Hand-over note after my visit to a school robotics team

The team wants one tracked robot for this season's competition. It drives on carpet by remote control, shoves plastic bins and other robots about, and fights for the top of a steel-mesh ramp. They build and repair it themselves in a school workshop with outside help. We make one. Money matters moderately: a middle-priced machine, not a showpiece.

What the rules and the field fix:
- At the start it fits within 762 x 914 mm and weighs at most 59 kg. It must pass under a bar 355 mm above the floor.
- Power is one 12 V battery, 181 x 76 x 167 mm, 5.9 kg, behind a 120 A main breaker that people can reach from outside.
- The kit has two drive motors (5,500 rpm free, 2.2 N m at 107 A stalled), each behind a 40 A breaker, plus the controllers and radio. It also has a compressor and small air units, limited to 8.3 bar stored and 4.1 bar in use. Using air is up to us.
- A rotating beacon, 104 mm across and 112 mm high, must be seen from the stands.

What the team asks for:
- Push with 580 N, and take the same on the front.
- About 1 m/s on the flat.
- Climb the ramp. I don't have its slope yet.
- Knock down stacked bins at least 175 mm beyond one side, then draw back within the starting size. That needs 200 N sideways, while a bin may press on the outer end with 150 N from ahead.
- Keep falling bins off the electronics but let heat out. The top takes 100 N from a hand.
- Change the battery between matches, in about five minutes.

Expect hard knocks, carpet fluff, and students who add things to it mid-season.

## Design

The hard number is 580 N of push. At a 53 kg budget the robot weighs 520 N, so this asks for a grip of 1.1 on carpet, which only cleated rubber can promise. Everything between motor and carpet follows from it. The other loads are 150 N on the end of whatever reaches out sideways, and 100 N on the top.

**Tracks that exist already**

For one robot I won't mould belts or wheels. I could cut tracks from timing belt and screw cleats on, but then I must also make toothed drums, and every cleat screw is a place to tear. A snowblower belt, 121 mm wide and 1,143 mm round, comes with matching nylon wheels and can be replaced from stock. It has 21 lug pairs and the wheel has 12 finger pairs, so the axle distance isn't mine to choose: (21 - 12) x 54.4 / 2 = 245 mm. The axles stand 125 mm above the floor.

The tracks are 678 mm apart and touch the floor for only 245 mm, so the robot turns easily. The price is a short base. I estimate the centre of mass 64 mm ahead of the middle and 151 mm high, with the sprockets at 122 mm. A stop harder than (122 - 64) / 151 = 0.4 g lifts the tail. Two polyethylene skids under the nose, 12 mm above the floor, catch it after about 4 degrees.

**Gearing for the push**

Two spur stages and a chain give 76/16 x 64/16 x 30/12 = 47.5:1. At 40 A a motor gives about 0.79 N m. With 85% passed on, that is 32 N m at each sprocket, and 2 x 32 / 0.104 = 615 N for the pair. Free speed is 5,500 / 47.5 = 116 rpm, or 1.26 m/s.

Leaving out the second stage would save two gear wheels and two pinion shafts. The push at 40 A would then fall to about 155 N, and even stalled motors would give only about 430 N. The stage stays.

A jammed track puts 89 N m on the sprocket. The chain then pulls 89 / 0.0456 = 1.95 kN, against a breaking load of about 8.9 kN for 06B-1. The wheel is held by an 8 mm shoulder screw across the 20 mm shaft: 89 / 0.020 = 4.45 kN on each shear plane, or 89 MPa. An ordinary threaded bolt would rock in its hole at every reversal, so the hole is reamed and the ground shank bears.

Gears and shafts are 42CrMo4, with only the pinions hardened. The two shafts of each gearbox run on 6001 bearings between two 10 mm aluminium plates, 66 mm apart. The plates are laser-cut, then their seats are bored in one set-up, because the gear centres depend on them. A cover and a folded pan keep fluff out and grease in. The drive shaft runs in two flanged bearings, one on the inner plate and one on the outside of the rail.

The idler turns on a fixed 20 mm axle with bronze bushes. When the robot pushes forward the pull passes round it, 2 x 290 = 580 N before pre-tension. On the 42 mm from belt middle to journal root that is 24 N m, or 31 MPa. A jammed track raises it to 92 MPa, where S355 yields at about 345. The axle is welded into a slotted slider with 20 mm of slack for fitting the belt and 5 mm in hand for stretch.

**A frame that students can change**

A welded tube frame would be stiff, but every bracket must be known before welding, and the heat softens aluminium beside each seam. I take 38.1 mm T-slot profile: two rails, two cross members and a nose bar as wide as the tracks. It is sawn, drilled and tapped, and slot nuts go wherever the next idea needs them. Profile is hollow, though, and the bearing bolts would crush it, so steel sleeves line those holes.

The bar carries a 10 mm polyethylene bumper, which meets a flat face before anything mounted above the bar does. Floor and electronics board are 8 mm polycarbonate, routed and tapped for their units.

**Reaching past the side**

A hinged arm 200 mm long, swinging level, sees 150 x 0.2 = 30 N m at its pivot. A cylinder giving 280 N would need a 107 mm crank to hold that, and the arm would sweep an arc ahead of the bumper or back into the track. A straight slide along the nose bar needs neither.

A 32 mm cylinder at 4.1 bar gives 804 x 0.41 = 330 N, about 280 N after seal friction. Fixing the sweeper straight to its 12 mm rod fails: 150 N at 640 mm from the gland is 96 N m, or 560 MPa. So the rod only pushes and pulls. The wing is a 25 mm square tube in two acetal guides, 135 mm apart, and at full stroke it still fills both. Its load acts 211 mm beyond the outer guide's middle: 32 N m, or 24 MPa in the tube. Ball bearings of 13 mm take that load as rollers, two on a pin in each guide: behind the tube in the outer one, ahead of it in the inner one. They stand 0.2 mm proud of the acetal, and still 3 mm behind the bumper's face.

Two 0.26 litre tanks hold about two strokes before the compressor must catch up. Without current the valve vents both ends, so the stop doesn't set the wing moving.

**One lid**

The cover is one strip of 1.5 mm perforated aluminium, folded at the tail, rolled at the nose and open at both sides. Two 30 x 5 hoops carry it, and two angle stringers stiffen its open sides. With 100 N at its middle a stringer sees 46 MPa. A closed box would trap the heat of compressor and speed controllers.

The battery stands between a cross member and a gearbox and can only leave upward, so shell, hoops and stringers lift off together after six screws, all reached from outside. Both air tubes to the cylinder pass through posts that stay on the frame.

**Wiring, building, mending**

Heavy leads run from the battery and the fuse on its plus terminal through a plug and the main breaker to the breaker blocks. The breaker stands upright in the tail, its button facing the open far side. Leads cross above the units in tied bundles.

Frame and bumper come first, then each gearbox on its rail, motors, floor, board, tracks, cylinder and wing, and the lid last. A motor's screws are driven through holes in the outer plate, so it comes out with its pinion while the gearbox stays shut. Both wheels slide on together inside their belt.

**Check against the brief**

- Starting size: met as designed, about 760 x 799 mm of the 762 x 914 allowed. The length has only 2 mm to spare, so the folded tail must be measured, and nothing may be added at nose or tail.
- Height: met, 326 mm under a bar at 355.
- Mass: to be weighed; the budget is 53 kg.
- Push of 580 N: to be tested. The motors give 615 N within the breakers, but the belts' own drag comes off that, and the grip is unproven. Only 35 N is left for the drag; if it is more, a larger chain sprocket must gear the tracks lower.
- 580 N on the front: met; bumper and bar pass it into the rail ends. At worst it meets the bar's end, 165 mm outside a rail: 96 N m, or under 20 MPa, where 6063-T6 yields at about 170.
- 1 m/s: to be tested. Free speed is a quarter higher.
- Ramp: to be tested, and I must still ask for its slope. The tail clears up to about 23 degrees, but the nose skids touch first and must slide up the foot of the ramp.
- Reach: met, 197 mm past the far track for the 175 asked, on that side only. Drawn back, the wing ends inside the track's outer edge.
- 200 N sideways: met by the sums, still to be measured. With 150 N on the wing's tip the guides bear 384 + 234 = 618 N. On plain acetal, with friction of about 0.2, that would take about 120 N and leave roughly 160 N going out and less coming back. The rollers, with about 0.03, take some 20. That leaves (804 - 113) x 0.41 x 0.85 - 20 = 221 N even coming back.
- 150 N on the tip: met; the tube, of the bar's alloy, sees 24 MPa, and the outer guide's two bearings carry 384 N of about 970.
- 100 N on the top: to be tested. The stringers are strong enough, but their ends rest on bare sheet, and the 5 mm hoops are springy. How far both sink must be worked out before release; thicker hoops, tied to the stringers, are the remedy.
- Falling bins and heat: mesh above, open sides; dents and temperatures to be tested.
- Battery change in five minutes: to be timed. Six screws and a strap are more than I like.
- Main breaker within reach: met. The lead ahead of it is always live, so its studs wear boots. Boots don't stop a chafed lead burning, so every battery, spares too, carries a 200 A fuse on its plus terminal. Two stalled motors draw 2 x 107 = 214 A, 1.8 times the breaker's rating but only 1.07 times the fuse's, so the breaker should open first. In a short of 1,000 A the lead's 13.3 mm² of copper lasts about (115 x 13.3 / 1,000)² = 2.3 s, and the fuse must be quicker. Both makers' curves have to confirm this before release.
- Beacon: to be tested. It shines through a 114 mm opening and the open sides, but only through mesh ahead and behind.
- Battery size: met; its tray leaves 1 mm of play on each side.
- Air pressure: met as set. Through the controller a switch stops the compressor at 7.5 bar, and the regulator gives 4.1. If the switch fails, the relief valve holds the tanks to 8.3; at 8.6 it would let them pass the limit. At the first filling it must be screwed up from a low setting with the compressor running, until the gauge stays at 8.3. The switch would end that at 7.5, so its two leads are joined for the setting only. They go back on the switch before the robot is used, and the compressor must then stop at 7.5. The 0.8 bar between switch and valve keeps the valve shut and costs about a fifth of the usable air.
- Knocks and fluff: to be tested. Free slots in the frame take later additions.
- Cost: not costed. Track sets, motors and electrics are bought, and nothing needs a mould.

Only shorted motors brake the robot, and it has no encoders, so it won't hold a position on the ramp by itself. With the power cut it could roll down onto someone, so nobody may stand below it on the ramp, and chocks hooked into the mesh must hold both tracks before the main breaker is pressed. Two hardwood chocks with steel hooks are to go with the robot for this, set from the side; they aren't in the model yet. Their hooks must be bent to the mesh, which I haven't measured, and tried before the first climb. In an emergency nobody can set chocks first, so this hazard stays open until each gearbox gets a spring-applied brake that holds without current.

design.py (build123d, millimetres) builds the pieces and their assembly, and ends with product, the parts list, where each made piece names the folder of its shop programs. Its other words: bodies: what moves as one, the first standing still; joins: how the copies of a body hold; joints: a tree, each at 0 in the pose drawn; stops: copies that meet at the end of a range; loops: pins that close a linkage; couples: gears, screws, belts and cables; rolls: how it runs on the floor; cables: drawn only; order: each copy with the way it comes from, and how far; show: about six seconds of the product at work; along: threaded on before the wire is fixed; yearly: how many are made in a year; spec: the ratings, loads, sizes and flows of such a product; drives: what moves each axis. Part 1 of 4:

FILE: design.py
"""Tracked competition robot no. 120: a skid-steered pusher on two snowblower tracks under a perforated shell."""
import math
from functools import cache

from build123d import *
from build123d import SkipClean


NEAR, FAR = -1, 1
SIDES = (NEAR, FAR)
UP = (Align.CENTER, Align.CENTER, Align.MIN)
DOWN = (Align.CENTER, Align.CENTER, Align.MAX)
CUT = Mode.SUBTRACT
CLEAR = {3: 3.4, 4: 4.5, 5: 5.5, 6: 6.6, 8: 9, 10: 11}  # ISO 273 clearance holes
PITCH = {3: 0.5, 4: 0.7, 5: 0.8, 6: 1, 8: 1.25, 10: 1.5}  # ISO 261 coarse threads
SINK = 2.28  # countersinks for ISO 10642, in screw diameters
LEAD_IN, CENTRE_DEEP = 0.5, 3

# Track, bought with its two wheels as a matched set
TRACK_W, TRACK_ROUND, TRACK_T, TRACK_LUGS = 121, 1143, 13, 21
CORD_DEEP = 2  # the belt has its length and its pitch at the cords, so far under its inner face
TRACK_Y = 339
TRACK_CROWN = 9  # the upper run bows by this
CLEAT_H, CLEAT_FOOT, CLEAT_TOP = 10, 15, 8
TREAD_BLOCK = (16, 44, 5)  # between two cleats: long, wide, high
TREAD_STUD_D, TREAD_STUD_H, TREAD_STUD_PITCH, TREAD_STUDS_Y = 6, 1, 11, 42  # three by three on each side of the block
LUG_GAP, LUG_H, LUG_FOOT, LUG_TOP = 46, 24, (35, 27), (13, 12)
LUG_PITCH = TRACK_ROUND / TRACK_LUGS
FINGERS = 12
PITCH_R = FINGERS * LUG_PITCH / (2 * math.pi)
WHEEL_R = PITCH_R - CORD_DEEP
AXLE_X = (TRACK_LUGS - FINGERS) * LUG_PITCH / 4
AXLE_Z = WHEEL_R + TRACK_T + CLEAT_H

# Frame of 1.5 inch T-slot profile
RAIL, RAIL_CORNER, RAIL_CORE = 38.1, 3, 6.8
SLOT_W, SLOT_LIP, SLOT_ROOM, SLOT_DEEP, SLOT_FLOOR = 8.1, 4.3, 17, 12, 9.1
HALF_W = 254
TAIL_X, NOSE_X = -343, 345
MID_MEMBER_X = -47
BAR_L = 2 * TRACK_Y + TRACK_W
RAIL_Y, RAIL_IN = HALF_W - RAIL / 2, HALF_W - RAIL
RAIL_LOW, RAIL_TOP = AXLE_Z - RAIL / 2, AXLE_Z + RAIL / 2
TAIL_MEMBER_X, BAR_X = TAIL_X + RAIL / 2, NOSE_X + RAIL / 2
FRAME_BORE, FRAME_SINK, END_TAP = 13.5, 14, 26  # counterbores and tapped ends for the M8 frame screws
SLEEVE_HOLE, SLEEVE_SHORT = 16, 0.1  # steel sleeves take the bearing bolts' load off the hollow profile
COVER_L, COVER_W, COVER_T = 143, 11, 1.2
BRACKET, BRACKET_T, BRACKET_H, BRACKET_HOLE = 30, 5, 28, 20
POST_T, POST_X, POST_TOP, POST_FOOT_X = 5, 312, 226, 272
POST_SCREWS_X = (283, 301)
TAB_X, TAB_Y, TAB_H, TAB_IN, TAB_PAD, TAB_EAR = 314, 224, 20, 217, 22, 15
TAB_SCREW_X, TAB_SCREWS = 322, 36
TUBE_HOLE, TUBE_HOLE_AT = 9, (329, 156)
TUBE_POST_W, TUBE_POST_FOOT, TUBE_POST_SCREWS = 22, 50, 30
BUMPER_T, BUMPER_SCREWS_Y = 10, (-360, -120, 120, 360)

# Floor and electronics board
DECK_T = 8
FLOOR_LOW, BOARD_Z = RAIL_LOW - DECK_T, RAIL_TOP + DECK_T
FLOOR_STEP_X, FLOOR_TONGUE, FLOOR_EAR_X, FLOOR_EAR_Y, FLOOR_NOSE_X, FLOOR_NOSE_Y = 59, 92, -130, 247, 336, 200
FLOOR_SCREWS_X = (-110, 35)
BOARD_END_X = MID_MEMBER_X + RAIL / 2
BOARD_EAR_X, BOARD_EAR_W, BOARD_EAR_Y, BOARD_SCREW_Y = -316, 22, 245, 105
DECK_CORNER = 5
SKID, SKID_Y, SKID_SCREWS, SKID_SINK, SKID_NOSE = (32, 70, 20), 150, 40, 10, 10  # under the tail
# The nose is the heavy end: its skids catch it after 4 degrees of pitch
NOSE_SKID_X, NOSE_SKID_CLEAR, NOSE_SKID_T, NOSE_SKID_FLANGE, NOSE_SKID_KEEL, NOSE_SKID_SCREWS = 290, 12, 25, (104, 18), 52, 84

# Shell: the outer face in side view
SHELL_T, SHELL_TOP, SHELL_NOSE_X, SHELL_NOSE_R = 1.5, 323, 341, 138
SHELL_TAIL_Z, SHELL_NOSE_Z = 103, 152
CREASE_X, CREASE_Z, TAIL_LEAN, BROW_LEAN = -364, 249, 6, 8
SHELL_BEND_R, SHELL_MARGIN = 6, 8
TRIM_W, TRIM_WALL, TRIM_GRIP = 12, 3, 0.4
SHELL_W = 2 * (HALF_W - TRIM_WALL)
MESH_D, MESH_PITCH, MESH_ROW, MESH_ACROSS = 4.5, 8, 7, 61
OPENING_D, BEACON_X, BEACON_Y = 114, 198, -126
TAIL_SCREW_Z, NOSE_SCREW_Z = 285, 171
ACCESS_D, NOTCH_W, NOTCH_L = 14, 30, 60  # round the hoops' tail screws, and round the tube post
# Shell, hoops, stringers, trim and tabs lift off as one lid; its screws, two in the tail and two in each corner post, are undone from outside
HOOP_T, HOOP_W, HOOP_Y, HOOP_BEND_R, HOOP_FOOT = 5, 30, 48, 6, (-11, 25)  # the foot's ends, from its screw
STOCK_ANGLE, STOCK_ANGLE_T, STOCK_ANGLE_GAUGE = 20, 3, 11  # of stringers and tank stops: leg, wall, and its holes from the heel
STRINGER_X, STRINGER_Y, STRINGER_L, STRINGER_SCREWS, STRINGER_ROWS = -70, 200, 536, 4, 24
SOCKET_T, SOCKET_LOW, SOCKET_TOP, SOCKET_FLOOR, SOCKET_GAP = 20, -19, 25, 9, 5.6  # heights from its screw

# Wheels: z runs outward from the middle of the track
RIM_W, WALL = 42, 6
DRUM_FLAT, DRUM_EDGE_R, DISH_R, DISH_FLOOR_R, WEB_TOP = 11, 90, 84, 75, 7
STAR_POINTS, STAR_TURN, POCKET_DEEP = 5, -19, 7
POCKET = [(41, -5), (41, 5), (66, 31), (76, 18), (79, 0), (76, -18), (66, -31)]
FINGER_END, FINGER_ROOT, FINGER_TIP, FINGER_GROOVE = 48, (23, 16), (11, 9), (7, 3)  # sections: radial, round the wheel; the groove's width at root and tip
BOSS_D, BOSS_TOP, BOSS_FOOT_D, BOSS_IN = 42, 18, 62, -28
HUB_D, HUB_IN, HUB_OUT = 30, -42, 36
CROSS_BOLT_Z, CROSS_HOLE, SHAFT_TURN = 27, 8, 24  # reamed for a shoulder screw ISO 7379, which stands so many degrees from level
IDLER_LIP_R, IDLER_STEP, IDLER_FLOOR_R, IDLER_WEB, IDLER_HUB_D, IDLER_IN, IDLER_OUT = 93, (88, 13), 84, 3, 42, -38, 14
IDLER_RIBS, IDLER_TURN, RIB_FROM, RIB_TO, RIB_W, RIB_H = 5, 30, 36, 72, 25, 4
BUSH_D, BUSH_L, BUSH_LAND, THRUST_T = 26, 20, 22, 3  # the idler comes with its bushes pressed in, against a land between them
END_PLAY = 1.2  # of a dry idler: its nylon hub and thrust washers swell in room air

# Idler axle and its adjuster
SHAFT_D = 20
SLIDER_L, SLIDER_T, SLIDER_SLOT_X, SLIDER_SLOT_W = 132, 18, 28, 8.4
TENSION_IN_HAND, TENSION_SLACK = 5, 20
TENSION_TRAVEL = TENSION_IN_HAND + TENSION_SLACK
AXLE_COLLAR_D, AXLE_SPIGOT, AXLE_TAP = 28, 14, 22
ADJUSTER_X, ADJUSTER_L, ADJUSTER_T, ADJUSTER_SCREWS, ADJUSTER_BORE = -11, 34, 20, 18, 6.2
TENSION_OFF, TENSION_OUT, TENSION_TAP = 12, 9, 38  # the screw beside the axle, out from the rail, and its thread
SLIDER_Y = HALF_W + SLIDER_T
AXLE_SEAT_Y = TRACK_Y + IDLER_IN - THRUST_T - END_PLAY / 2
AXLE_END_Y = TRACK_Y + IDLER_OUT + THRUST_T + END_PLAY / 2

# Gearbox: two spur stages in stock sizes and a 06B-1 chain, 47.5:1 in all
FIRST_MODULE, FIRST_TEETH, SECOND_MODULE, SECOND_TEETH, PINION_TEETH, BACKLASH = 1, 76, 1.25, 64, 16, 0.06
GEAR_W, GEAR_HUB_D, GEAR_HUB_L, GEAR_BORE = 12, 26, 8, 15
MOTOR_PINION_W, PINION_W, JOURNAL_D, COLLAR_D = 14, 16, 12, 20
CHAIN_PITCH, CHAIN_LINKS, BIG_TEETH, SMALL_TEETH, CHAIN_C = 9.525, 42, 30, 12, 94.5  # the centres leave 3 mm of chain to the roller
ROLLER_D, CHAIN_INSIDE, CHAIN_OVER, CHAIN_PINS, CHAIN_JOINT, CHAIN_PLATE_H, TOOTH_W = 6.35, 5.72, 10.7, 13.5, 3.3, 8.26, 5.3  # ISO 606 06B-1
BIG_HUB_D, BIG_L, SMALL_HUB_D, SMALL_L = 45, 28, 25, 17
CHAIN_RISE, PINION_RISE, MOTOR_RISE = 10, -8, 55  # degrees from level
PLATE_T, PLATE_GAP = 10, 66
PLATE_BACK, PLATE_FRONT, PLATE_LOW, PLATE_TOP, PLATE_CLIP, PLATE_CORNER = -60, 208, -60, 77, 26, 8  # from the drive shaft
SHAFT_HOLE, SIGHT_HOLE, BEARING_D, BEARING_W, BEARING_LIP = 22, 22, 28, 8, 22  # ball bearing 6001
DRIVER_HOLE = 9  # a motor's two screws are driven through the outer plate and the corner post
BEARING_SEAT = BEARING_D - 0.02  # N7
SPACERS = [(-47, 63), (116, 65), (178, -32), (66, -39)]
SPACER_D, SPIGOT_D, SPIGOT_L, SPACER_TAP = 14, 10, 3, 16
PLATE_SCREW_X, GUARD_SCREWS_X, GUARD_T, GUARD_TAP = 190, (-27, 135), 3, 10
PAN_T, PAN_BEND_R, PAN_PLAY, PAN_SCREWS_X = 1.5, 2, 0.5, (-10, 160)
TENSIONER_D, TENSIONER_W, TENSIONER_SIDE_D = 30, 15, 23  # track roller NATR10
TENSIONER_AT, TENSIONER_SLOT, TENSIONER_SLOT_W = 62, (21, 49), 10.5  # along and across the chain's line of centres; it takes up 20 mm of chain
STUD_FLATS, STUD_SHANK, STUD_THREAD = 19, 26, 19
GEAR_1_AT, PINION_2_AT, GEAR_2_AT, CHAIN_AT = 3, 23, 25, 48.5  # outward from the inner plate
SMALL_KEY, BIG_KEY, MOTOR_KEY = (5, 16, 3), (6, 25, 3.5), (2, 10, 1.2)  # DIN 6885: width, length, depth in the shaft
HUB_KEYWAY = {2: 1, 5: 2.3, 6: 2.8}  # DIN 6885: depth in the hub
MOTOR_D, MOTOR_L, MOTOR_SHAFT_D, MOTOR_SHAFT_L, MOTOR_PILOT, MOTOR_SCREWS = 64, 110, 8, 35.6, 19, 50.8  # CIM face
MOTOR_THREAD, MOTOR_PITCH, MOTOR_TAP, MOTOR_SCREW_L = 4.83, 0.794, 10, 19.05  # 10-32 UNF, 3/4 inch long
UNIT_BOLTS, UNIT_FLANGE_T, UNIT_H, UNIT_RING_D, UNIT_GRUB_Z = 90, 12, 33.3, 28.2, 29  # two-bolt flanged bearing, size 204
OUTER_FACE = RAIL_IN - PLATE_T
INNER_FACE = OUTER_FACE - PLATE_GAP
INNER_BACK = INNER_FACE - PLATE_T
CHAIN_Y = INNER_FACE + CHAIN_AT
SHAFT_IN, SHAFT_OUT, SHAFT_COLLAR_D, SHAFT_GAP = 95, 380, 24, 1  # the collar is set on a feeler, so far from the outer plate
BIG_KEY_Y = CHAIN_Y + (TOOTH_W - BIG_L) / 2
GUARD_Z = AXLE_Z + PLATE_TOP
BIG_R, SMALL_R = (CHAIN_PITCH / 2 / math.sin(math.pi / n) for n in (BIG_TEETH, SMALL_TEETH))


def polar(r, angle):
    return Vector(r, 0).rotate(Axis.Z, angle)


def chain_way(high):
    """The chain's line with the roller at that height: each run (start, heading, links) and the wrap after it (middle, radius, degrees a link, links)."""
    wheels = [(Vector(), BIG_R), (Vector(TENSIONER_AT, high), -math.hypot(TENSIONER_D + CHAIN_PLATE_H, CHAIN_PITCH) / 2), (Vector(CHAIN_C, 0), SMALL_R)]
    following, runs, wraps = wheels[1:] + wheels[:1], [], []
    for (p, r), (q, s) in zip(wheels, following):
        span = q - p
        heading = math.degrees(math.atan2(span.Y, span.X) - math.asin((r - s) / span.length))
        runs.append((p + polar(r, heading + 90), heading, math.sqrt(span.length ** 2 - (r - s) ** 2) / CHAIN_PITCH))
    for (q, r), before, after in zip(following, runs, runs[1:] + runs[:1]):
        step = 2 * math.degrees(math.asin(CHAIN_PITCH / 2 / r))
        wraps.append((q, r, step, (before[1] - after[1]) % math.copysign(360, r) / step))
    return list(zip(runs, wraps))


def tensioner_height():
    """Where the roller stands in its slot with a new chain."""
    low, high = TENSIONER_SLOT[0], TENSIONER_SLOT[1] - 3
    for _ in range(30):
        middle = (low + high) / 2
        low, high = (middle, high) if sum(run[-1] + wrap[-1] for run, wrap in chain_way(middle)) > CHAIN_LINKS else (low, middle)
    return low


TENSIONER_H = tensioner_height()


def chain_pins():
    """The middles of the chain's pins, the large sprocket at the origin and the small one on +x."""
    way, pins = chain_way(TENSIONER_H), []
    s = (way[0][0][1] + 90 + CHAIN_RISE - SHAFT_TURN) * BIG_TEETH / 360 % 1
    for (start, heading, straight), (middle, r, step, wrapped) in way:
        while s < straight + wrapped:
            pins.append(start + polar(s * CHAIN_PITCH, heading) if s < straight else middle + polar(r, heading + 90 - (s - straight) * step))
            s += 1
        s -= straight + wrapped
    return pins


FIRST_RATIO, SECOND_RATIO = FIRST_TEETH / PINION_TEETH, SECOND_TEETH / PINION_TEETH
OUTPUT_AT = polar(CHAIN_C, CHAIN_RISE)
PINION_AT = OUTPUT_AT + polar(SECOND_MODULE * (PINION_TEETH + SECOND_TEETH) / 2, PINION_RISE)
MOTOR_AT = PINION_AT + polar(FIRST_MODULE * (PINION_TEETH + FIRST_TEETH) / 2, MOTOR_RISE)
MOTOR_SCREWS_AT = [MOTOR_AT + polar(MOTOR_SCREWS / 2, MOTOR_RISE + a) for a in (90, -90)]
STUD_AT, *STUD_SLOT = (Vector(TENSIONER_AT, high).rotate(Axis.Z, CHAIN_RISE) for high in (TENSIONER_H, *TENSIONER_SLOT))

# How far each shaft's key is turned from level, so that chain and teeth are in mesh
FOREMOST_PIN = max(chain_pins(), key=lambda p: p.X)
OUTPUT_TURN = CHAIN_RISE + math.degrees(math.atan2(FOREMOST_PIN.Y, FOREMOST_PIN.X - CHAIN_C))
PINION_TURN = PINION_RISE + 180 / PINION_TEETH - SECOND_RATIO * (OUTPUT_TURN - PINION_RISE)
MOTOR_TURN = MOTOR_RISE + 180 / PINION_TEETH - FIRST_RATIO * (PINION_TURN - MOTOR_RISE)

# Cylinder on the nose bar. It runs a wing out past the far track, which widens the pusher to a metre and sweeps down stacked bins
CYLINDER_Y, CYLINDER_Z, STROKE, CYLINDER_BORE, BARREL_D, CAP_D, CAP_L = -362, 167, 200, 32, 34, 37, 20
CYLINDER_L, EYE_R, EYE_W, ROD_D, ROD_OUT, ROD_THREAD = STROKE + 85, 12, 16, 12, 28, 22
CLEVIS_AT, CLEVIS_REACH, CLEVIS_THROAT, CLEVIS_W, CLEVIS_GAP = 36, 40, 20, 20, 10.2  # DIN 71752 G10x20
WING, WING_WALL, WING_L, WING_PIN, WING_PLAY = 25, 2, 410, 16, 0.6  # square tube, its pin so far from its inner end
GUIDES_Y, GUIDE_W, GUIDE_L, GUIDE_LIP, GUIDE_MOUTH, GUIDE_SCREWS = (237, 372), 37, 50, 6, 15, 30
WING_ROLLER, WING_ROLLER_GAP, ROLLER_PIN_L, ROLLER_WALL = (4, 13, 5), 0.1, 40, 26  # ball bearing 624: bore, outside, width; the wall that holds them ends so far from the guide's middle
WING_ROLLER_X = (WING + WING_ROLLER[1]) / 2 + WING_ROLLER_GAP
PIN_D, PIN_PLAY, PIN_HEAD, CLIP_GROOVE_D, CLIP_T = 10, 0.05, (14, 2), 8, 1
FORK_W, FORK_FLOOR, FORK_ROUND, FORK_SCREWS, FORK_BACK, FORK_FRONT = 30, 9, 8, 18, 26, 11
ROD_PIN_Y = CYLINDER_Y + CYLINDER_L + CLEVIS_AT + CLEVIS_REACH

# Battery, air system and electronics
BATTERY, BATTERY_X, BATTERY_Y = (76, 181, 167), 18, -115
TRAY_T, TRAY_BEND_R, TRAY_H, TRAY_PLAY, TRAY_SCREWS, PAD_T = 2, 2, 36, 1, 120, 3
TRAY_W, TRAY_L = (size + 2 * (TRAY_PLAY + TRAY_T) for size in BATTERY[:2])
BATTERY_Z = RAIL_LOW + TRAY_T + PAD_T
STRAP_W, STRAP_T, STRAP_SLOT = 25, 1.2, (6, 34)
COMPRESSOR_AT, COMPRESSOR_FEET, MOUNT_H, MOUNT_STUD, MOUNT_SEAT = (15, 105), (68, 90), 15, 10, (16, 4)
MOUNT_Z = RAIL_LOW - MOUNT_SEAT[1]
TANK_X, TANK_Y, TANK_D, TANK_L, TANK_AXIS, TANK_CLIPS = 170, 34, 51, 150, 30, 90
CLIP_STRIP, CLIP_BASE, CLIP_WRAP, CLIP_LIP, CLIP_GRIP = (16, 0.8), 28, 35, 6, 0.6  # its jaws reach so many degrees over the tank's middle
TANK_STOP_L, TANK_STOP_SCREWS, TANK_PLAY = 110, 28, 1
AIR_Y, AIR_Z, REGULATOR_X, MANIFOLD_X = -205, 188, -194, -276
REGULATOR, REGULATOR_D, BONNET_D, GAUGE_D, GAUGE_UP = 38, 34, 30, 42, 48
MANIFOLD = (26, 22, 46)
PORT_D, PORT_PITCH, PORT_DEEP = 9.73, 0.907, 7  # G1/8
FITTING_H, ELBOW_H, ELBOW_REACH, COLLAR_H, TUBE_D = 16.5, 14, 18.5, 2.5, 6
FRONT_TUBE_Z = CYLINDER_Z + CAP_D / 2 - 1.5 + ELBOW_H
ANGLE_T, ANGLE_BEND_R, ANGLE_W, ANGLE_FOOT, ANGLE_SCREWS = 4, 4, 46, 30, 30  # the three bent brackets
MAIN_BREAKER_X, MAIN_BREAKER_WALL_Y, MAIN_BREAKER_Z, MAIN_BREAKER_SCREW = -288, 188, 228, (29, 17)  # upright, its button facing the open far side
PLUG_X, PLUG_Y, PLUG_Z, PLUG, PLUG_SCREWS, PLUG_POLES = -88, -176, 238, (37, 16, 81), (10, 29), 16
BEACON_D, BEACON_BASE_H, LENS_D, LENS_H, BEACON_SCREWS = 104, 34, 98, 78, 76
# Units on the board: the middle of each, and its two screws from there
CONTROLLER_AT, CONTROLLER_SCREW = (-232, 48), (59, 74)
RADIO_AT, RADIO_SCREW = (-252, -96), (48, 0)
PANEL_AT, PANEL_SCREW = (-112, -36), (0, 42)
DRIVE_BLOCK_AT, DRIVE_BLOCK_SCREW = (MID_MEMBER_X, -36), (0, 48)
GROUND_AT, GROUND_SCREW = (-180, 186), (42, 0)
VICTORS_AT, VICTOR_SCREW = [(-68, 62), (-68, 158)], (0, 31)
RELAYS_AT, RELAY_SCREW = [(-134, 52), (-134, 96), (-134, 140)], (26, 0)
VALVE_AT, VALVE_SCREW = (-161, -132), (12, 19)
MANIFOLD_SCREW, MANIFOLD_FOOT = (20, 0), 16
BREAKER_ROWS, BREAKER_COLUMNS = (-14, 14), (-13, 13)


# Places
def facing(at, way, along=(1, 0, 0)):
    """A place with its z along way."""
    return Plane(origin=at, x_dir=along, z_dir=way).location


def outward(side, x, y, z, turn=0, way=1):
    """A place y from the middle on that side, its z pointing outward and its x turned up from level."""
    return facing((x, side * y, z), (0, side * way, 0), (math.cos(math.radians(turn)), 0, math.sin(math.radians(turn))))


def inward(side, x, y, z, turn=0):
    return outward(side, x, y, z, turn, -1)


def in_gearbox(side, at, y, turn=0, way=1):
    """The same for a point of the side plates, given from the drive shaft."""
    at = Vector(at)
    return outward(side, AXLE_X + at.X, y, AXLE_Z + at.Y, turn, way)


def pair(middle, offset):
    return [(middle[0] + s * offset[0], middle[1] + s * offset[1]) for s in SIDES]


def radial(r, z, back=False):
    """A place on a hub's x axis, facing away from the bore."""
    return facing((-r if back else r, 0, z), (-1 if back else 1, 0, 0), (0, 0, 1))


BOARD_UNIT_SCREWS = [p for at, offset in [(CONTROLLER_AT, CONTROLLER_SCREW), (RADIO_AT, RADIO_SCREW), (PANEL_AT, PANEL_SCREW), (DRIVE_BLOCK_AT, DRIVE_BLOCK_SCREW),
                                          (GROUND_AT, GROUND_SCREW), *((a, VICTOR_SCREW) for a in VICTORS_AT), *((a, RELAY_SCREW) for a in RELAYS_AT),
                                          (VALVE_AT, VALVE_SCREW), ((MANIFOLD_X, AIR_Y + MANIFOLD_FOOT), MANIFOLD_SCREW)] for p in pair(at, offset)]
UNIT_FOOT = 4  # every unit's mounting flange
REGULATOR_WALL_Y, PLUG_WALL_Y = AIR_Y - REGULATOR_D / 2 - ANGLE_T, PLUG_Y + PLUG[1] / 2
ANGLE_SCREW_Y = ANGLE_FOOT - 8
BOARD_ANGLE_SCREWS = [p for x, y in ((REGULATOR_X, REGULATOR_WALL_Y), (PLUG_X, PLUG_WALL_Y), (MAIN_BREAKER_X, MAIN_BREAKER_WALL_Y))
                      for p in pair((x, y + ANGLE_SCREW_Y), (ANGLE_SCREWS / 2, 0))]
MID_SCREWS = pair((MID_MEMBER_X, 0), (0, BOARD_SCREW_Y))
BOARD_SCREWS = pair((BOARD_EAR_X, 0), (0, RAIL_Y)) + MID_SCREWS
BAR_SCREWS = pair((BAR_X, 0), (0, SKID_Y))
FLOOR_SCREWS = [(x, s * RAIL_Y) for s in SIDES for x in FLOOR_SCREWS_X] + MID_SCREWS + BAR_SCREWS
NOSE_SKID_SCREWS_AT = [p for s in SIDES for p in pair((NOSE_SKID_X, s * RAIL_Y), (NOSE_SKID_SCREWS / 2, 0))]
SKIDS_AT = pair((TAIL_MEMBER_X, 0), (0, SKID_Y))
SKID_SCREWS_AT = [p for at in SKIDS_AT for p in pair(at, (0, SKID_SCREWS / 2))]
TRAY_SCREWS_AT = pair((BATTERY_X, BATTERY_Y), (0, TRAY_SCREWS / 2))
MOUNTS_AT = [(COMPRESSOR_AT[0] + a * COMPRESSOR_FEET[0] / 2, COMPRESSOR_AT[1] + b * COMPRESSOR_FEET[1] / 2) for a in SIDES for b in SIDES]
CLIPS_AT = [(TANK_X + a * TANK_CLIPS / 2, s * TANK_Y) for s in SIDES for a in SIDES]
TANK_STOP_X = (TANK_L + TANK_PLAY) / 2
TANK_STOP_SCREWS_AT = [p for a in SIDES for p in pair((TANK_X + a * (TANK_STOP_X + STOCK_ANGLE_GAUGE), 0), (0, TANK_STOP_SCREWS / 2))]
STRAP_SLOT_X = BATTERY_X - TRAY_W / 2 - STRAP_SLOT[0] / 2
CLAMP_BOLTS_X = (-AXLE_X - SLIDER_SLOT_X - TENSION_IN_HAND, -AXLE_X + SLIDER_SLOT_X + TENSION_SLACK)
FORK_SCREWS_Y = [CYLINDER_Y + (FORK_FRONT - FORK_BACK + s * FORK_SCREWS) / 2 for s in SIDES]
GUIDE_SCREWS_Y = [y + s * GUIDE_SCREWS / 2 for y in GUIDES_Y for s in SIDES]


# ---------------------------------------------------------------- Shell
def shell_corners(depth):
    """The corners of the line that lies so deep under the shell's outer face: tail edge, crease, brow, nose, nose edge."""
    low, high = math.radians(TAIL_LEAN), math.radians(BROW_LEAN)
    step = depth / math.cos((low + high) / 2)
    x, z = CREASE_X + step * math.cos((low - high) / 2), CREASE_Z + step * math.sin((low - high) / 2)
    top, nose = SHELL_TOP - depth, SHELL_NOSE_X - depth
    return [Vector(x + (z - SHELL_TAIL_Z) * math.tan(low), 0, SHELL_TAIL_Z), Vector(x, 0, z), Vector(x + (top - z) * math.tan(high), 0, top),
            Vector(nose, 0, top), Vector(nose, 0, SHELL_NOSE_Z)]


def bent_line(corners, radii):
    """Straights and bends in order along the corners."""
    edges, start = [], corners[0]
    for before, corner, after, r in zip(corners, corners[1:], corners[2:], radii):
        a, b = (corner - before).normalized(), (after - corner).normalized()
        leg = r * math.tan(math.radians(a.get_angle(b)) / 2)
        edges += [Edge.make_line(start, corner - a * leg), Edge.make_tangent_arc(corner - a * leg, a, corner + b * leg)]
        start = corner + b * leg
    return edges + [Edge.make_line(start, corners[-1])]


@cache
def shell_line():
    """The middle of the sheet: tail, crease, brow, fold, top, roll, nose."""
    bend = SHELL_BEND_R + SHELL_T / 2
    return bent_line(shell_corners(SHELL_T / 2), (bend, bend, SHELL_NOSE_R - SHELL_T / 2))


def on_shell(s):
    """The place in the middle of the sheet at s from its tail edge: x along it, z outward."""
    for edge in shell_line():
        if s <= edge.length + 1e-6:
            break
        s -= edge.length
    along = edge % (s / edge.length)
    return facing(edge @ (s / edge.length), along.cross(Vector(0, 1, 0)), along)


OPENING_S = sum(e.length for e in shell_line()[:4]) + BEACON_X - (shell_line()[4] @ 0).X
ACCESS_S = (AXLE_Z - SHELL_TAIL_Z) / math.cos(math.radians(TAIL_LEAN))
NOTCH_S = sum(e.length for e in shell_line()) - NOTCH_L
SHELL_OPENINGS = [(OPENING_S, BEACON_Y, OPENING_D), *((ACCESS_S, s * HOOP_Y, ACCESS_D) for s in SIDES)]


def perforated(s, y):
    """Whether a hole there leaves a web to every opening."""
    web = MESH_D / 2 + SHELL_T
    return all(math.hypot(s - at, y - across) > d / 2 + web for at, across, d in SHELL_OPENINGS) and (s < NOTCH_S - web or abs(y) > NOTCH_W / 2 + web)


@cache
def shell_rows():
    """The rows of holes: the stretch that each lies on, its middle from the tail edge, its width, and the y of its holes."""
    edges, rows = shell_line(), []
    for k in (0, 2, 4, 5, 6):
        start, length = sum(e.length for e in edges[:k]), edges[k].length
        count = round(length / MESH_ROW) if k == 5 else int((length - SHELL_MARGIN * (2 if k < 4 else 1)) / MESH_ROW)
        width = length / count if k == 5 else MESH_ROW
        start += (length - count * width) * {0: 0.5, 2: 0.5, 4: 1, 5: 0, 6: 0}[k]
        for i in range(count):
            s, across = start + (i + 0.5) * width, MESH_ACROSS - len(rows) % 2
            ys = [(j - (across - 1) / 2) * MESH_PITCH for j in range(across)]
            rows.append((k, s, width, tuple(y for y in ys if perforated(s, y))))
    return rows


def screw_row(stretch, y, miss):
    """The row on a stretch that has a hole at y and misses a place least."""
    return min((on_shell(s) for k, s, _, ys in shell_rows() if k == stretch and y in ys), key=lambda place: abs(miss(place.position)))


TAIL_SCREW, NOSE_SCREW = screw_row(2, HOOP_Y, lambda p: p.Z - TAIL_SCREW_Z), screw_row(6, HOOP_Y, lambda p: p.Z - NOSE_SCREW_Z)
TAB_Z = NOSE_SCREW.position.Z
STRINGER_MIDDLE = screw_row(4, STRINGER_Y, lambda p: p.X - STRINGER_X).position.X
STRINGER_HOLES = [(k - (STRINGER_SCREWS - 1) / 2) * STRINGER_ROWS * MESH_ROW for k in range(STRINGER_SCREWS)]


def shell_strip(k, start, end, ys=()):
    """The sheet between two lengths from the tail edge, on stretch k, with one row of holes."""
    edge, before = shell_line()[k], sum(e.length for e in shell_line()[:k])
    path = edge.trim(max((start - before) / edge.length, 0), min((end - before) / edge.length, 1))
    with BuildPart() as strip:
        with BuildSketch(Plane(origin=path @ 0, x_dir=(0, 1, 0), z_dir=path % 0)):
            Rectangle(SHELL_W, SHELL_T)
        sweep(path=path)
        if ys:
            with Locations([on_shell((start + end) / 2) * Pos(0, y) for y in ys]):
                Cylinder(MESH_D / 2, 3 * SHELL_T, mode=CUT)
    return strip.part.solid()


@cache
def make_shell():
    """One sheet, perforated row by row, with plain margins at the two folds, a round opening over the beacon, two holes in the tail and a notch in the nose."""
    rim = [polar(OPENING_D / 2, a) for a in range(0, 360, 10)]
    opening = Solid.make_loft([Wire([Edge.make_spline([(on_shell(OPENING_S + p.X) * Pos(0, BEACON_Y + p.Y, z)).position for p in rim], periodic=True, parameters=list(range(len(rim) + 1)))])
                               for z in (-SHELL_T, SHELL_T)], ruled=True)
    cuts = [(OPENING_S - OPENING_D / 2, OPENING_S + OPENING_D / 2, [opening]),
            (ACCESS_S - ACCESS_D / 2, ACCESS_S + ACCESS_D / 2, [on_shell(ACCESS_S) * Pos(0, s * HOOP_Y) * Cylinder(ACCESS_D / 2, 3 * SHELL_T) for s in SIDES]),
            (NOTCH_S, NOTCH_S + NOTCH_L, [on_shell(NOTCH_S) * Box(2 * NOTCH_L, NOTCH_W, NOTCH_L, align=(Align.MIN, Align.CENTER, Align.CENTER))])]
    strips, first, start = [], {}, 0

    def lay(strip, low, high):
        tools = [tool for begin, finish, some in cuts if low < finish and high > begin for tool in some]
        strips.extend(strip.cut(*tools).solids() if tools else [strip])

    for k, edge in enumerate(shell_line()):
        end = start + edge.length
        for _, s, width, ys in (row for row in shell_rows() if row[0] == k):
            if s - width / 2 - start > 0.01:
                lay(shell_strip(k, start, s - width / 2), start, s - width / 2)
            if (k, ys) not in first:
                first[k, ys] = (s, shell_strip(k, s - width / 2, s + width / 2, ys))
            lay(first[k, ys][1].moved(on_shell(s) * on_shell(first[k, ys][0]).inverse()), s - width / 2, s + width / 2)
            start = s + width / 2
        if end - start > 0.01:
            lay(shell_strip(k, start, end), start, end)
        start = end
    with SkipClean():
        return strips[0].fuse(*strips[1:], glue=True, tol=0.001).solid()


def trim_section(plane):
    """The channel of the edge trim, open toward the plane's -x, the sheet's edge at its origin."""
    with BuildSketch(plane) as section:
        with Locations((TRIM_WALL - TRIM_W / 2, 0)):
            RectangleRounded(TRIM_W, SHELL_T + 2 * TRIM_WALL, 2.5)
        with Locations((-TRIM_W / 2, 0)):
            Rectangle(TRIM_W, SHELL_T - TRIM_GRIP, mode=CUT)
    return section.sketch


def make_side_trim(side):
    path = Wire(shell_line())
    with BuildPart() as trim:
        sweep(trim_section(Plane(origin=shell_line()[0] @ 0, x_dir=(0, side, 0), z_dir=shell_line()[0] % 0)), path=path)
    return trim.part


def make_tail_trim():
    with BuildPart() as trim:
        extrude(trim_section(Plane.XY), amount=HALF_W - TRIM_W - 0.2, both=True)
    return trim.part


@cache
def hoop_line():
    """The middle of the strip: foot, tail, brow, top and nose, with the bends between them."""
    _, crease, brow, corner, nose = shell_corners(SHELL_T + HOOP_T / 2)
    foot = [Vector(TAIL_X - HOOP_T / 2, 0, AXLE_Z + z) for z in HOOP_FOOT]
    toe, bend = Vector(nose.X, 0, AXLE_Z + SOCKET_FLOOR), HOOP_BEND_R + HOOP_T / 2
    return bent_line([*foot, crease, brow, corner, toe], (bend, bend, bend, SHELL_NOSE_R - SHELL_T - HOOP_T / 2))


CLINCH_HOLE = 5.4
HOOP_HOLES = [(Pos(TAIL_X - HOOP_T / 2, 0, AXLE_Z) * Rot(0, 90, 0), CLEAR[6]),
              *((place * Pos(0, 0, -(SHELL_T + HOOP_T) / 2), CLINCH_HOLE) for place in (TAIL_SCREW, NOSE_SCREW))]


def make_hoop():
    start = hoop_line()[0]
    with BuildPart() as hoop:
        with BuildSketch(Plane(origin=start @ 0, x_dir=(0, 1, 0), z_dir=start % 0)):
            Rectangle(HOOP_W, HOOP_T)
        sweep(path=Wire(hoop_line()))
        for place, d in HOOP_HOLES:
            with Locations(place):
                Cylinder(d / 2, 2 * HOOP_T, mode=CUT)
    return hoop.part


def make_stock_angle(length, holes, d):
    """A length of angle along x, its heel on the axis, drilled through its flat leg."""
    with BuildPart() as angle:
        with BuildSketch(Plane.YZ):
            Rectangle(STOCK_ANGLE, STOCK_ANGLE_T, align=Align.MIN)
            Rectangle(STOCK_ANGLE_T, STOCK_ANGLE, align=Align.MIN)
        extrude(amount=length / 2, both=True)
        with Locations([(x, STOCK_ANGLE_GAUGE) for x in holes]):
            Hole(d / 2)
    return angle.part


STRINGER = (STRINGER_L, STRINGER_HOLES, CLINCH_HOLE)
TANK_STOP = (TANK_STOP_L, [s * TANK_STOP_SCREWS / 2 for s in SIDES], CLEAR[4])


def make_stringer():
    """Carries an open side of the shell, from the tail's fold to the nose's roll."""
    return make_stock_angle(*STRINGER)


def make_tank_stop():
    return make_stock_angle(*TANK_STOP)


SOCKET_BACK = NOSE_X - SHELL_NOSE_X + SHELL_T + HOOP_T / 2


def make_hoop_socket():
    """Takes a hoop's nose end behind the nose bar; about the middle of its slot, level with its screw."""
    with BuildPart() as socket:
        with Locations((SOCKET_BACK, 0, SOCKET_LOW)):
            Box(SOCKET_T, HOOP_W, SOCKET_TOP - SOCKET_LOW, align=(Align.MAX, Align.CENTER, Align.MIN))
        with Locations((0, 0, SOCKET_FLOOR)):
            Box(SOCKET_GAP, HOOP_W, SOCKET_TOP, align=UP, mode=CUT)
        chamfer(edges().filter_by(Axis.Y).group_by(Axis.Z)[-1].sort_by(Axis.X)[1:3], 2 * LEAD_IN)
        with Locations(Rot(0, 90, 0)):
            Hole(CLEAR[6] / 2)
    return socket.part


def make_corner_post():
    low, step = RAIL_LOW + 2, RAIL_TOP + 2
    with BuildPart() as post:
        with BuildSketch():
            Polygon((POST_FOOT_X, low), (POST_X + 1, low), (POST_X + 1, step), (NOSE_X, step), (NOSE_X, POST_TOP), (POST_X, POST_TOP), (POST_X, step + 25), (POST_FOOT_X, step - 6))
            fillet(vertices(), 3)
            with Locations([(x, AXLE_Z) for x in POST_SCREWS_X]):
                Circle(CLEAR[6] / 2, mode=CUT)
            with Locations((TAB_SCREW_X, TAB_Z), (TAB_SCREW_X, TAB_Z + TAB_SCREWS)):
                Circle(CLEAR[5] / 2, mode=CUT)
            with Locations(TUBE_HOLE_AT):
                Circle(TUBE_HOLE / 2, mode=CUT)
            with Locations(Vector(AXLE_X, AXLE_Z) + MOTOR_SCREWS_AT[1]):
                Circle(DRIVER_HOLE / 2, mode=CUT)
        extrude(amount=POST_T / 2, both=True)
    return post.part


def make_tube_post():
    """Stands in the shell's notch and leads the air tube out to the cylinder's front port; about the middle of its screws."""
    high = FRONT_TUBE_Z - AXLE_Z
    with BuildPart() as post:
        with BuildSketch():
            Rectangle(TUBE_POST_FOOT, TUBE_POST_W)
            Rectangle(TUBE_POST_W, high + TUBE_POST_W / 2, align=(Align.CENTER, Align.MIN))
            fillet(vertices(), 5)
            with Locations(pair((0, 0), (TUBE_POST_SCREWS / 2, 0))):
                Circle(CLEAR[6] / 2, mode=CUT)
            with Locations((0, high)):
                Circle(TUBE_HOLE / 2, mode=CUT)
        extrude(amount=POST_T / 2, both=True)
    return post.part


TAB_FACE = SHELL_NOSE_X - SHELL_T - TAB_SCREW_X
TAB_TAP = 10
EAR_TOP = TAB_SCREWS + TAB_H / 2 - 2


def make_shell_tab(hand):
    """Carries the shell's nose from the corner post, stepped round the trim; hand -1 is the mirrored one."""
    step, back, inner = TAB_FACE - TRIM_WALL - 1, TAB_X - TAB_SCREW_X, TAB_IN - HALF_W
    with BuildPart() as tab:
        with BuildSketch():
            Polygon((back, inner), (TAB_FACE, inner), (TAB_FACE, inner + TAB_PAD - 4), (step, inner + TAB_PAD), (step, 0), (back, 0))
            fillet(vertices().sort_by_distance((step, inner + TAB_PAD))[0], 5)
        extrude(amount=TAB_H / 2, both=True)
        with Locations((back, inner)):
            Box(TAB_EAR, -inner, EAR_TOP, align=Align.MIN)
        with Locations([facing((0, 0, z), (0, 1, 0)) for z in (0, TAB_SCREWS)]):
            add(tapped(5, TAB_TAP + 3), mode=CUT)
        with Locations(facing((TAB_FACE, TAB_Y - HALF_W, 0), (1, 0, 0), (0, 1, 0))):
            add(tapped(4, TAB_TAP), mode=CUT)
        if hand < 0:
            mirror(about=Plane.XZ, mode=Mode.REPLACE)
    return tab.part


# ---------------------------------------------------------------- Frame
def tapped(d, deep):
    """The room of a blind thread below the origin, with the drilled hole that runs on under it."""
    core, floor = (d - PITCH[d]) / 2, deep + 3 * PITCH[d]
    side = Face(Wire.make_polygon([(0, 0, 0), (d / 2, 0, 0), (d / 2, 0, -deep), (core, 0, -deep), (core, 0, -floor), (0, 0, -floor - 0.6 * core)]))
    return Solid.revolve(side, 360, Axis.Z)


def lead_in(d):
    """The room of a chamfer at the mouth of a bore that lies below the origin."""
    return Solid.make_cone(d / 2, d / 2 + LEAD_IN, LEAD_IN, Plane.XY.offset(-LEAD_IN))


def ends(low, high):
    return Pos(0, 0, high), Pos(0, 0, low) * Rot(180, 0, 0)


def profile_section():
    """1.5 inch T-slot profile; its core takes an M8 tap."""
    lip, floor = RAIL / 2 - SLOT_LIP, RAIL / 2 - SLOT_DEEP
    half = [(RAIL / 2 + 1, SLOT_W / 2), (lip, SLOT_W / 2), (lip, SLOT_ROOM / 2), (floor + (SLOT_ROOM - SLOT_FLOOR) / 2, SLOT_ROOM / 2), (floor, SLOT_FLOOR / 2)]
    with BuildSketch() as section:
        RectangleRounded(RAIL, RAIL, RAIL_CORNER)
        with PolarLocations(0, 4):
            Polygon(*half, *((x, -y) for x, y in reversed(half)), mode=CUT)
        Circle(RAIL_CORE / 2, mode=CUT)
    return section.sketch


def make_profile(start, end, screws=(), holes=(), taps=()):
    """A length along x, with counterbores for frame screws from +z, plain holes and tapped ends."""
    with BuildPart() as profile:
        extrude(Plane.YZ.offset(start) * profile_section(), amount=end - start, dir=(1, 0, 0))
        for x in screws:
            with Locations((x, 0, RAIL / 2)):
                CounterBoreHole(CLEAR[8] / 2, FRAME_BORE / 2, FRAME_SINK)
        for x, d in holes:
            with Locations((x, 0)):
                Hole(d / 2)
        for x in taps:
            with Locations(Pos(x, 0) * Rot(0, 90, 0)):
                Cylinder(4, 2 * END_TAP, mode=CUT)
    return profile.part


RAIL_SCREWS = (TAIL_MEMBER_X, MID_MEMBER_X)
RAIL_HOLES = [(AXLE_X, SHAFT_HOLE), *((AXLE_X + s * UNIT_BOLTS / 2, SLEEVE_HOLE) for s in SIDES)]


def make_side_rail():
    return make_profile(TAIL_X, NOSE_X, RAIL_SCREWS, RAIL_HOLES, [NOSE_X])


SLEEVE_D, SLEEVE_L = SLEEVE_HOLE - 0.2, RAIL - SLEEVE_SHORT


def make_rail_sleeve():
    with BuildPart() as sleeve:
        Cylinder(SLEEVE_D / 2, SLEEVE_L, align=UP)
        Hole(CLEAR[10] / 2)
    return sleeve.part


def make_cross_member():
    return make_profile(-RAIL_IN, RAIL_IN, taps=(-RAIL_IN, RAIL_IN))


def make_nose_bar():
    return make_profile(-BAR_L / 2, BAR_L / 2, (-RAIL_Y, RAIL_Y))


BUMPER_H = round(RAIL)


def make_bumper():
    """The face that pushes and rams; it stands ahead of the cylinder, its pins and the wing."""
    with BuildPart() as bumper:
        Box(BAR_L, BUMPER_H, BUMPER_T, align=UP)
        with Locations([(y, 0, BUMPER_T) for y in BUMPER_SCREWS_Y]):
            CounterSinkHole(CLEAR[6] / 2, SINK * 6 / 2, counter_sink_angle=90)
    return bumper.part


def make_corner_bracket():
    with BuildPart() as bracket:
        with BuildSketch():
            Polygon((0, 0), (BRACKET, 0), (BRACKET, BRACKET_T), (BRACKET_T, BRACKET_T), (BRACKET_T, BRACKET), (0, BRACKET))
        extrude(amount=BRACKET_H / 2, both=True)
        with Locations(Pos(BRACKET_HOLE, 0) * Rot(90, 0, 0), Pos(0, BRACKET_HOLE) * Rot(0, 90, 0)):
            Hole(CLEAR[6] / 2)
    return bracket.part


def both_sides(half):
    """An outline from its -y half."""
    return [*half, *((x, -y) for x, y in reversed(half))]


FLOOR_TAPS = [*TRAY_SCREWS_AT, *CLIPS_AT, *TANK_STOP_SCREWS_AT]
BOARD_TAPS = [*BOARD_UNIT_SCREWS, *BOARD_ANGLE_SCREWS]


def make_floor():
    with BuildPart() as floor:
        with BuildSketch():
            Polygon(*both_sides([(TAIL_X + 2, -RAIL_IN), (FLOOR_EAR_X, -RAIL_IN), (FLOOR_EAR_X, -FLOOR_EAR_Y), (FLOOR_STEP_X, -FLOOR_EAR_Y), (FLOOR_STEP_X, -FLOOR_TONGUE),
                                 (FLOOR_NOSE_X, -FLOOR_TONGUE), (FLOOR_NOSE_X, -FLOOR_NOSE_Y), (NOSE_X + RAIL, -FLOOR_NOSE_Y)]))
            fillet(vertices(), DECK_CORNER)
            with Locations((STRAP_SLOT_X, BATTERY_Y)):
                SlotOverall(STRAP_SLOT[1], STRAP_SLOT[0], rotation=90, mode=CUT)
        extrude(amount=DECK_T)
        with Locations(FLOOR_SCREWS + SKID_SCREWS_AT):
            Hole(CLEAR[6] / 2)
        with Locations(FLOOR_TAPS):
            Hole(4 / 2)
        with Locations([(*at, DECK_T) for at in MOUNTS_AT]):
            CounterBoreHole(CLEAR[4] / 2, MOUNT_SEAT[0] / 2, MOUNT_SEAT[1])
    return floor.part


def make_electronics_board():
    back, front = BOARD_EAR_X - BOARD_EAR_W / 2, BOARD_EAR_X + BOARD_EAR_W / 2
    with BuildPart() as board:
        with BuildSketch():
            Polygon(*both_sides([(TAIL_X + 2, -RAIL_IN), (back, -RAIL_IN), (back, -BOARD_EAR_Y), (front, -BOARD_EAR_Y), (front, -RAIL_IN - 3), (BOARD_END_X, -RAIL_IN - 3)]))
            fillet(vertices(), DECK_CORNER)
        extrude(amount=DECK_T)
        with Locations(BOARD_SCREWS):
            Hole(CLEAR[6] / 2)
        with Locations(BOARD_TAPS):
            Hole(4 / 2)
    return board.part


SKID_BORE = 13


def make_skid():
    with BuildPart() as skid:
        Box(*SKID, align=UP)
        fillet(edges().group_by(Axis.Z)[-1].filter_by(Axis.Y), SKID_NOSE)
        with Locations([(0, s * SKID_SCREWS / 2, SKID[2]) for s in SIDES]):
            CounterBoreHole(CLEAR[6] / 2, SKID_BORE / 2, SKID_SINK)
    return skid.part


def make_nose_skid():
    """Hangs under a side rail, its top on y = 0."""
    (long, high), sole = NOSE_SKID_FLANGE, NOSE_SKID_CLEAR + NOSE_SKID_KEEL / 2 - RAIL_LOW
    with BuildPart() as skid:
        with BuildSketch():
            Rectangle(long, high, align=(Align.CENTER, Align.MAX))
            Rectangle(NOSE_SKID_KEEL, -sole, align=(Align.CENTER, Align.MAX))
            fillet(vertices().sort_by_distance((0, -high))[:2], 8)
            with Locations((0, sole)):
                Circle(NOSE_SKID_KEEL / 2)
        extrude(amount=NOSE_SKID_T / 2, both=True)
        with Locations([Pos(s * NOSE_SKID_SCREWS / 2, 0) * Rot(90, 0, 0) for s in SIDES]):
            Hole(CLEAR[6] / 2)
    return skid.part


# ---------------------------------------------------------------- Wheels and axles
def turned(points):
    """A half section (radius, z) as a face to revolve about z."""
    return Face(Wire.make_polygon([(r, 0, z) for r, z in points]))


def wedge(root, tip):
    """A taper along z with flat sides between two sections: z, its inner and outer radius, and its size round the wheel."""
    with BuildPart() as taper:
        with BuildSketch(Plane.XZ):
            Polygon((root[1], root[0]), (root[2], root[0]), (tip[2], tip[0]), (tip[1], tip[0]))
        extrude(amount=root[3], both=True)
        with BuildSketch(Plane.YZ):
            Polygon(*((s * wide / 2, z) for s, (z, _, _, wide) in ((-1, root), (1, root), (1, tip), (-1, tip))))
        extrude(amount=WHEEL_R, mode=Mode.INTERSECT)
    return taper.part

def make_sprocket_wheel():
    """Moulded round its steel hub, and cored from the inboard side."""
    edge, back, skirt, crest = RIM_W / 2, WEB_TOP - WALL, WHEEL_R - WALL, WHEEL_R - 1.5
    with BuildPart() as finger:
        add(wedge(*((z, crest - deep, crest, wide) for z, (deep, wide) in ((DRUM_FLAT, FINGER_ROOT), (FINGER_END, FINGER_TIP)))))
        fillet([e for e in edges() if e.center().Z > DRUM_FLAT + 1], 2.5)
        extrude(faces().sort_by(Axis.Z)[0], amount=DRUM_FLAT)
        add(wedge(*((z, DISH_FLOOR_R, crest - deep + wide / 2 + 2, wide) for z, (deep, _), wide in zip((edge, FINGER_END - 4), (FINGER_ROOT, FINGER_TIP), FINGER_GROOVE))), mode=CUT)
        mirror(about=Plane.XY)
    with BuildPart() as core:
        with BuildSketch(Plane.XZ):
            Polygon((BOSS_D / 2, BOSS_IN), (skirt, BOSS_IN), (skirt, DRUM_FLAT - 2), (DRUM_EDGE_R - 3, edge - WALL), (DISH_FLOOR_R + 3, back), (BOSS_D / 2 + 1, back))
        revolve(axis=Axis.Z)
        with BuildSketch(Plane.XY.offset(back - POCKET_DEEP)):
            with PolarLocations(0, STAR_POINTS, STAR_TURN):
                Polygon(*POCKET)
            offset(amount=WALL - 1)
        extrude(amount=RIM_W, mode=CUT)
    with BuildPart() as wheel:
        with BuildSketch(Plane.XZ):
            Polygon((HUB_D / 2, BOSS_IN), (BOSS_FOOT_D / 2, BOSS_IN), (BOSS_FOOT_D / 2, -edge), (WHEEL_R, -edge), (WHEEL_R, DRUM_FLAT), (DRUM_EDGE_R, edge), (DISH_R, edge),
                    (DISH_FLOOR_R, WEB_TOP), (BOSS_FOOT_D / 2, WEB_TOP), (BOSS_D / 2, WEB_TOP + 6), (BOSS_D / 2 - 1, BOSS_TOP), (HUB_D / 2, BOSS_TOP))
            fillet([v for v in vertices() if v.X > BOSS_D / 2 - 2 and v.Y > 0], 2)
        revolve(axis=Axis.Z)
        add(core.part, mode=CUT)
        with BuildSketch(Plane.XY.offset(WEB_TOP - POCKET_DEEP)):
            with PolarLocations(0, STAR_POINTS, STAR_TURN):
                Polygon(*POCKET)
            fillet(vertices(), 4)
        extrude(amount=RIM_W, mode=CUT)
        with PolarLocations(0, FINGERS):
            add(finger.part)
    return wheel.part


def make_idler_wheel():
    edge, back, skirt, (step_r, step_z) = RIM_W / 2, IDLER_WEB - WALL, WHEEL_R - WALL, IDLER_STEP
    with BuildPart() as wheel:
        with BuildSketch(Plane.XZ):
            Polygon((BUSH_D / 2, IDLER_IN), (IDLER_HUB_D / 2, IDLER_IN), (IDLER_HUB_D / 2 + 2, back), (step_r, back), (step_r + 4, step_z - WALL), (skirt, step_z - WALL), (skirt, -edge),
                    (WHEEL_R, -edge), (WHEEL_R, edge), (IDLER_LIP_R, edge), (IDLER_LIP_R - 1, step_z), (step_r, step_z), (IDLER_FLOOR_R, IDLER_WEB),
                    (IDLER_HUB_D / 2 + 3, IDLER_WEB), (IDLER_HUB_D / 2 - 1, IDLER_OUT), (BUSH_D / 2, IDLER_OUT))
            fillet([v for v in vertices() if v.X > IDLER_HUB_D / 2 + 1], 1.5)
        revolve(axis=Axis.Z)
        with BuildSketch(Plane.XY.offset(IDLER_IN + BUSH_L)):
            Circle(IDLER_HUB_D / 2 - 1)
            Circle(BUSH_LAND / 2, mode=CUT)
        extrude(amount=IDLER_OUT - IDLER_IN - 2 * BUSH_L)
        with BuildSketch(Plane.XY.offset(IDLER_WEB), mode=Mode.PRIVATE) as rib:
            Polygon((RIB_FROM, -RIB_W / 2), (RIB_TO + 6, 0), (RIB_FROM, RIB_W / 2))
        with PolarLocations(0, IDLER_RIBS):
            add(Solid.extrude_taper(rib.sketch.face(), (0, 0, RIB_H), 35))
        with BuildSketch(Plane.XZ, mode=Mode.PRIVATE) as gusset:
            Polygon((IDLER_HUB_D / 2 - 1, IDLER_IN + 6), (skirt + 1, 4 - edge), (skirt + 1, back + 1), (IDLER_HUB_D / 2 - 1, back + 1))
        with PolarLocations(0, IDLER_RIBS, 180):
            add(Solid.extrude(gusset.sketch.face().moved(Pos(0, -WALL / 2)), (0, WALL, 0)))
    return wheel.part


def make_sprocket_hub():
    with BuildPart() as hub:
        with Locations((0, 0, HUB_IN)):
            Cylinder(HUB_D / 2, HUB_OUT - HUB_IN, align=UP)
        Hole(SHAFT_D / 2)
        chamfer(edges().filter_by(GeomType.CIRCLE), LEAD_IN)
        with Locations(radial(0, CROSS_BOLT_Z)):
            Hole(CROSS_HOLE / 2)
    return hub.part


def shaft_section(steps, start=0):
    """The half section of a stepped shaft from (diameter, length) pairs, with a lead-in at each end."""
    points, z = [(0, start), (steps[0][0] / 2 - LEAD_IN, start)], start
    for d, length in steps:
        points += [(d / 2, z), (d / 2, z + length)]
        z += length
    points[2], points[-1] = (points[2][0], start + LEAD_IN), (points[-1][0], z - LEAD_IN)
    return points + [(steps[-1][0] / 2 - LEAD_IN, z), (0, z)]


def centre_hole(z, way=1):
    """The room of a 60 degree centre in the end of a shaft."""
    return Solid.revolve(turned([(0, z), (CENTRE_DEEP * math.tan(math.radians(30)), z), (0, z - way * CENTRE_DEEP)]), 360, Axis.Z)


def keyseat(key, d, z):
    """The closed seat of a parallel key on a shaft's +x side."""
    wide, long, deep = key
    with BuildSketch(Plane(radial(d / 2 - deep, z))) as seat:
        SlotOverall(long, wide)
    return seat.sketch


DRIVE_D = SHAFT_D - 0.02
SHAFT_COLLAR = (CHAIN_Y + TOOTH_W / 2, OUTER_FACE - SHAFT_GAP)
DRIVE_SHAFT = shaft_section([(DRIVE_D, SHAFT_COLLAR[0] - SHAFT_IN), (SHAFT_COLLAR_D, SHAFT_COLLAR[1] - SHAFT_COLLAR[0]), (DRIVE_D, SHAFT_OUT - SHAFT_COLLAR[1])], SHAFT_IN)


def make_drive_shaft():
    with BuildPart() as shaft:
        revolve(turned(DRIVE_SHAFT), Axis.Z)
        add([centre_hole(SHAFT_OUT), centre_hole(SHAFT_IN, -1)], mode=CUT)
        extrude(keyseat(BIG_KEY, SHAFT_D, BIG_KEY_Y), amount=SHAFT_D, mode=CUT)
        with Locations(radial(0, TRACK_Y + CROSS_BOLT_Z)):
            Hole(CROSS_HOLE / 2)
    return shaft.part


IDLER_AXLE = shaft_section([(SHAFT_D - 0.1, AXLE_SPIGOT), (AXLE_COLLAR_D, AXLE_SEAT_Y - SLIDER_Y), (SHAFT_D - 0.04, AXLE_END_Y - AXLE_SEAT_Y)], -AXLE_SPIGOT)


def make_idler_axle():
    """Its spigot centres it in the slider, and a 4 mm fillet weld runs round its collar."""
    with BuildPart() as axle:
        revolve(turned(IDLER_AXLE), Axis.Z)
        with Locations((0, 0, IDLER_AXLE[-1][1])):
            add(tapped(10, AXLE_TAP), mode=CUT)
    return axle.part


def make_slider():
    with BuildPart() as slider:
        Box(SLIDER_L, RAIL, SLIDER_T, align=UP)
        with BuildSketch():
            with Locations([(s * (SLIDER_SLOT_X + TENSION_TRAVEL / 2), 0) for s in SIDES]):
                SlotCenterToCenter(TENSION_TRAVEL - (SLIDER_SLOT_W - 8), SLIDER_SLOT_W)
        extrude(amount=SLIDER_T, mode=CUT)
        Hole(SHAFT_D / 2)
        with Locations((0, 0, SLIDER_T)):
            add(lead_in(SHAFT_D), mode=CUT)
        with Locations(facing((SLIDER_L / 2, TENSION_OFF, TENSION_OUT), (1, 0, 0), (0, 1, 0))):
            add(tapped(6, TENSION_TAP), mode=CUT)
    return slider.part


def make_adjuster_block():
    with BuildPart() as block:
        Box(ADJUSTER_L, RAIL, ADJUSTER_T, align=UP)
        with Locations(pair((0, 0), (ADJUSTER_SCREWS / 2, 0))):
            Hole(CLEAR[6] / 2)
        with Locations(Pos(0, TENSION_OFF, TENSION_OUT) * Rot(0, 90, 0)):
            Hole(ADJUSTER_BORE / 2)
    return block.part


# ---------------------------------------------------------------- Gearbox
PLATE_OUTLINE = [(PLATE_BACK, PLATE_TOP), (PLATE_BACK, PLATE_LOW + PLATE_CLIP), (PLATE_BACK + PLATE_CLIP, PLATE_LOW), (PLATE_FRONT - PLATE_CLIP / 2, PLATE_LOW),
                 (PLATE_FRONT, PLATE_LOW + PLATE_CLIP), (PLATE_FRONT, PLATE_TOP)]
PLATE_EDGE_TAPS = [*((x, PLATE_TOP, 1) for x in GUARD_SCREWS_X), *((x, PLATE_LOW, -1) for x in PAN_SCREWS_X)]
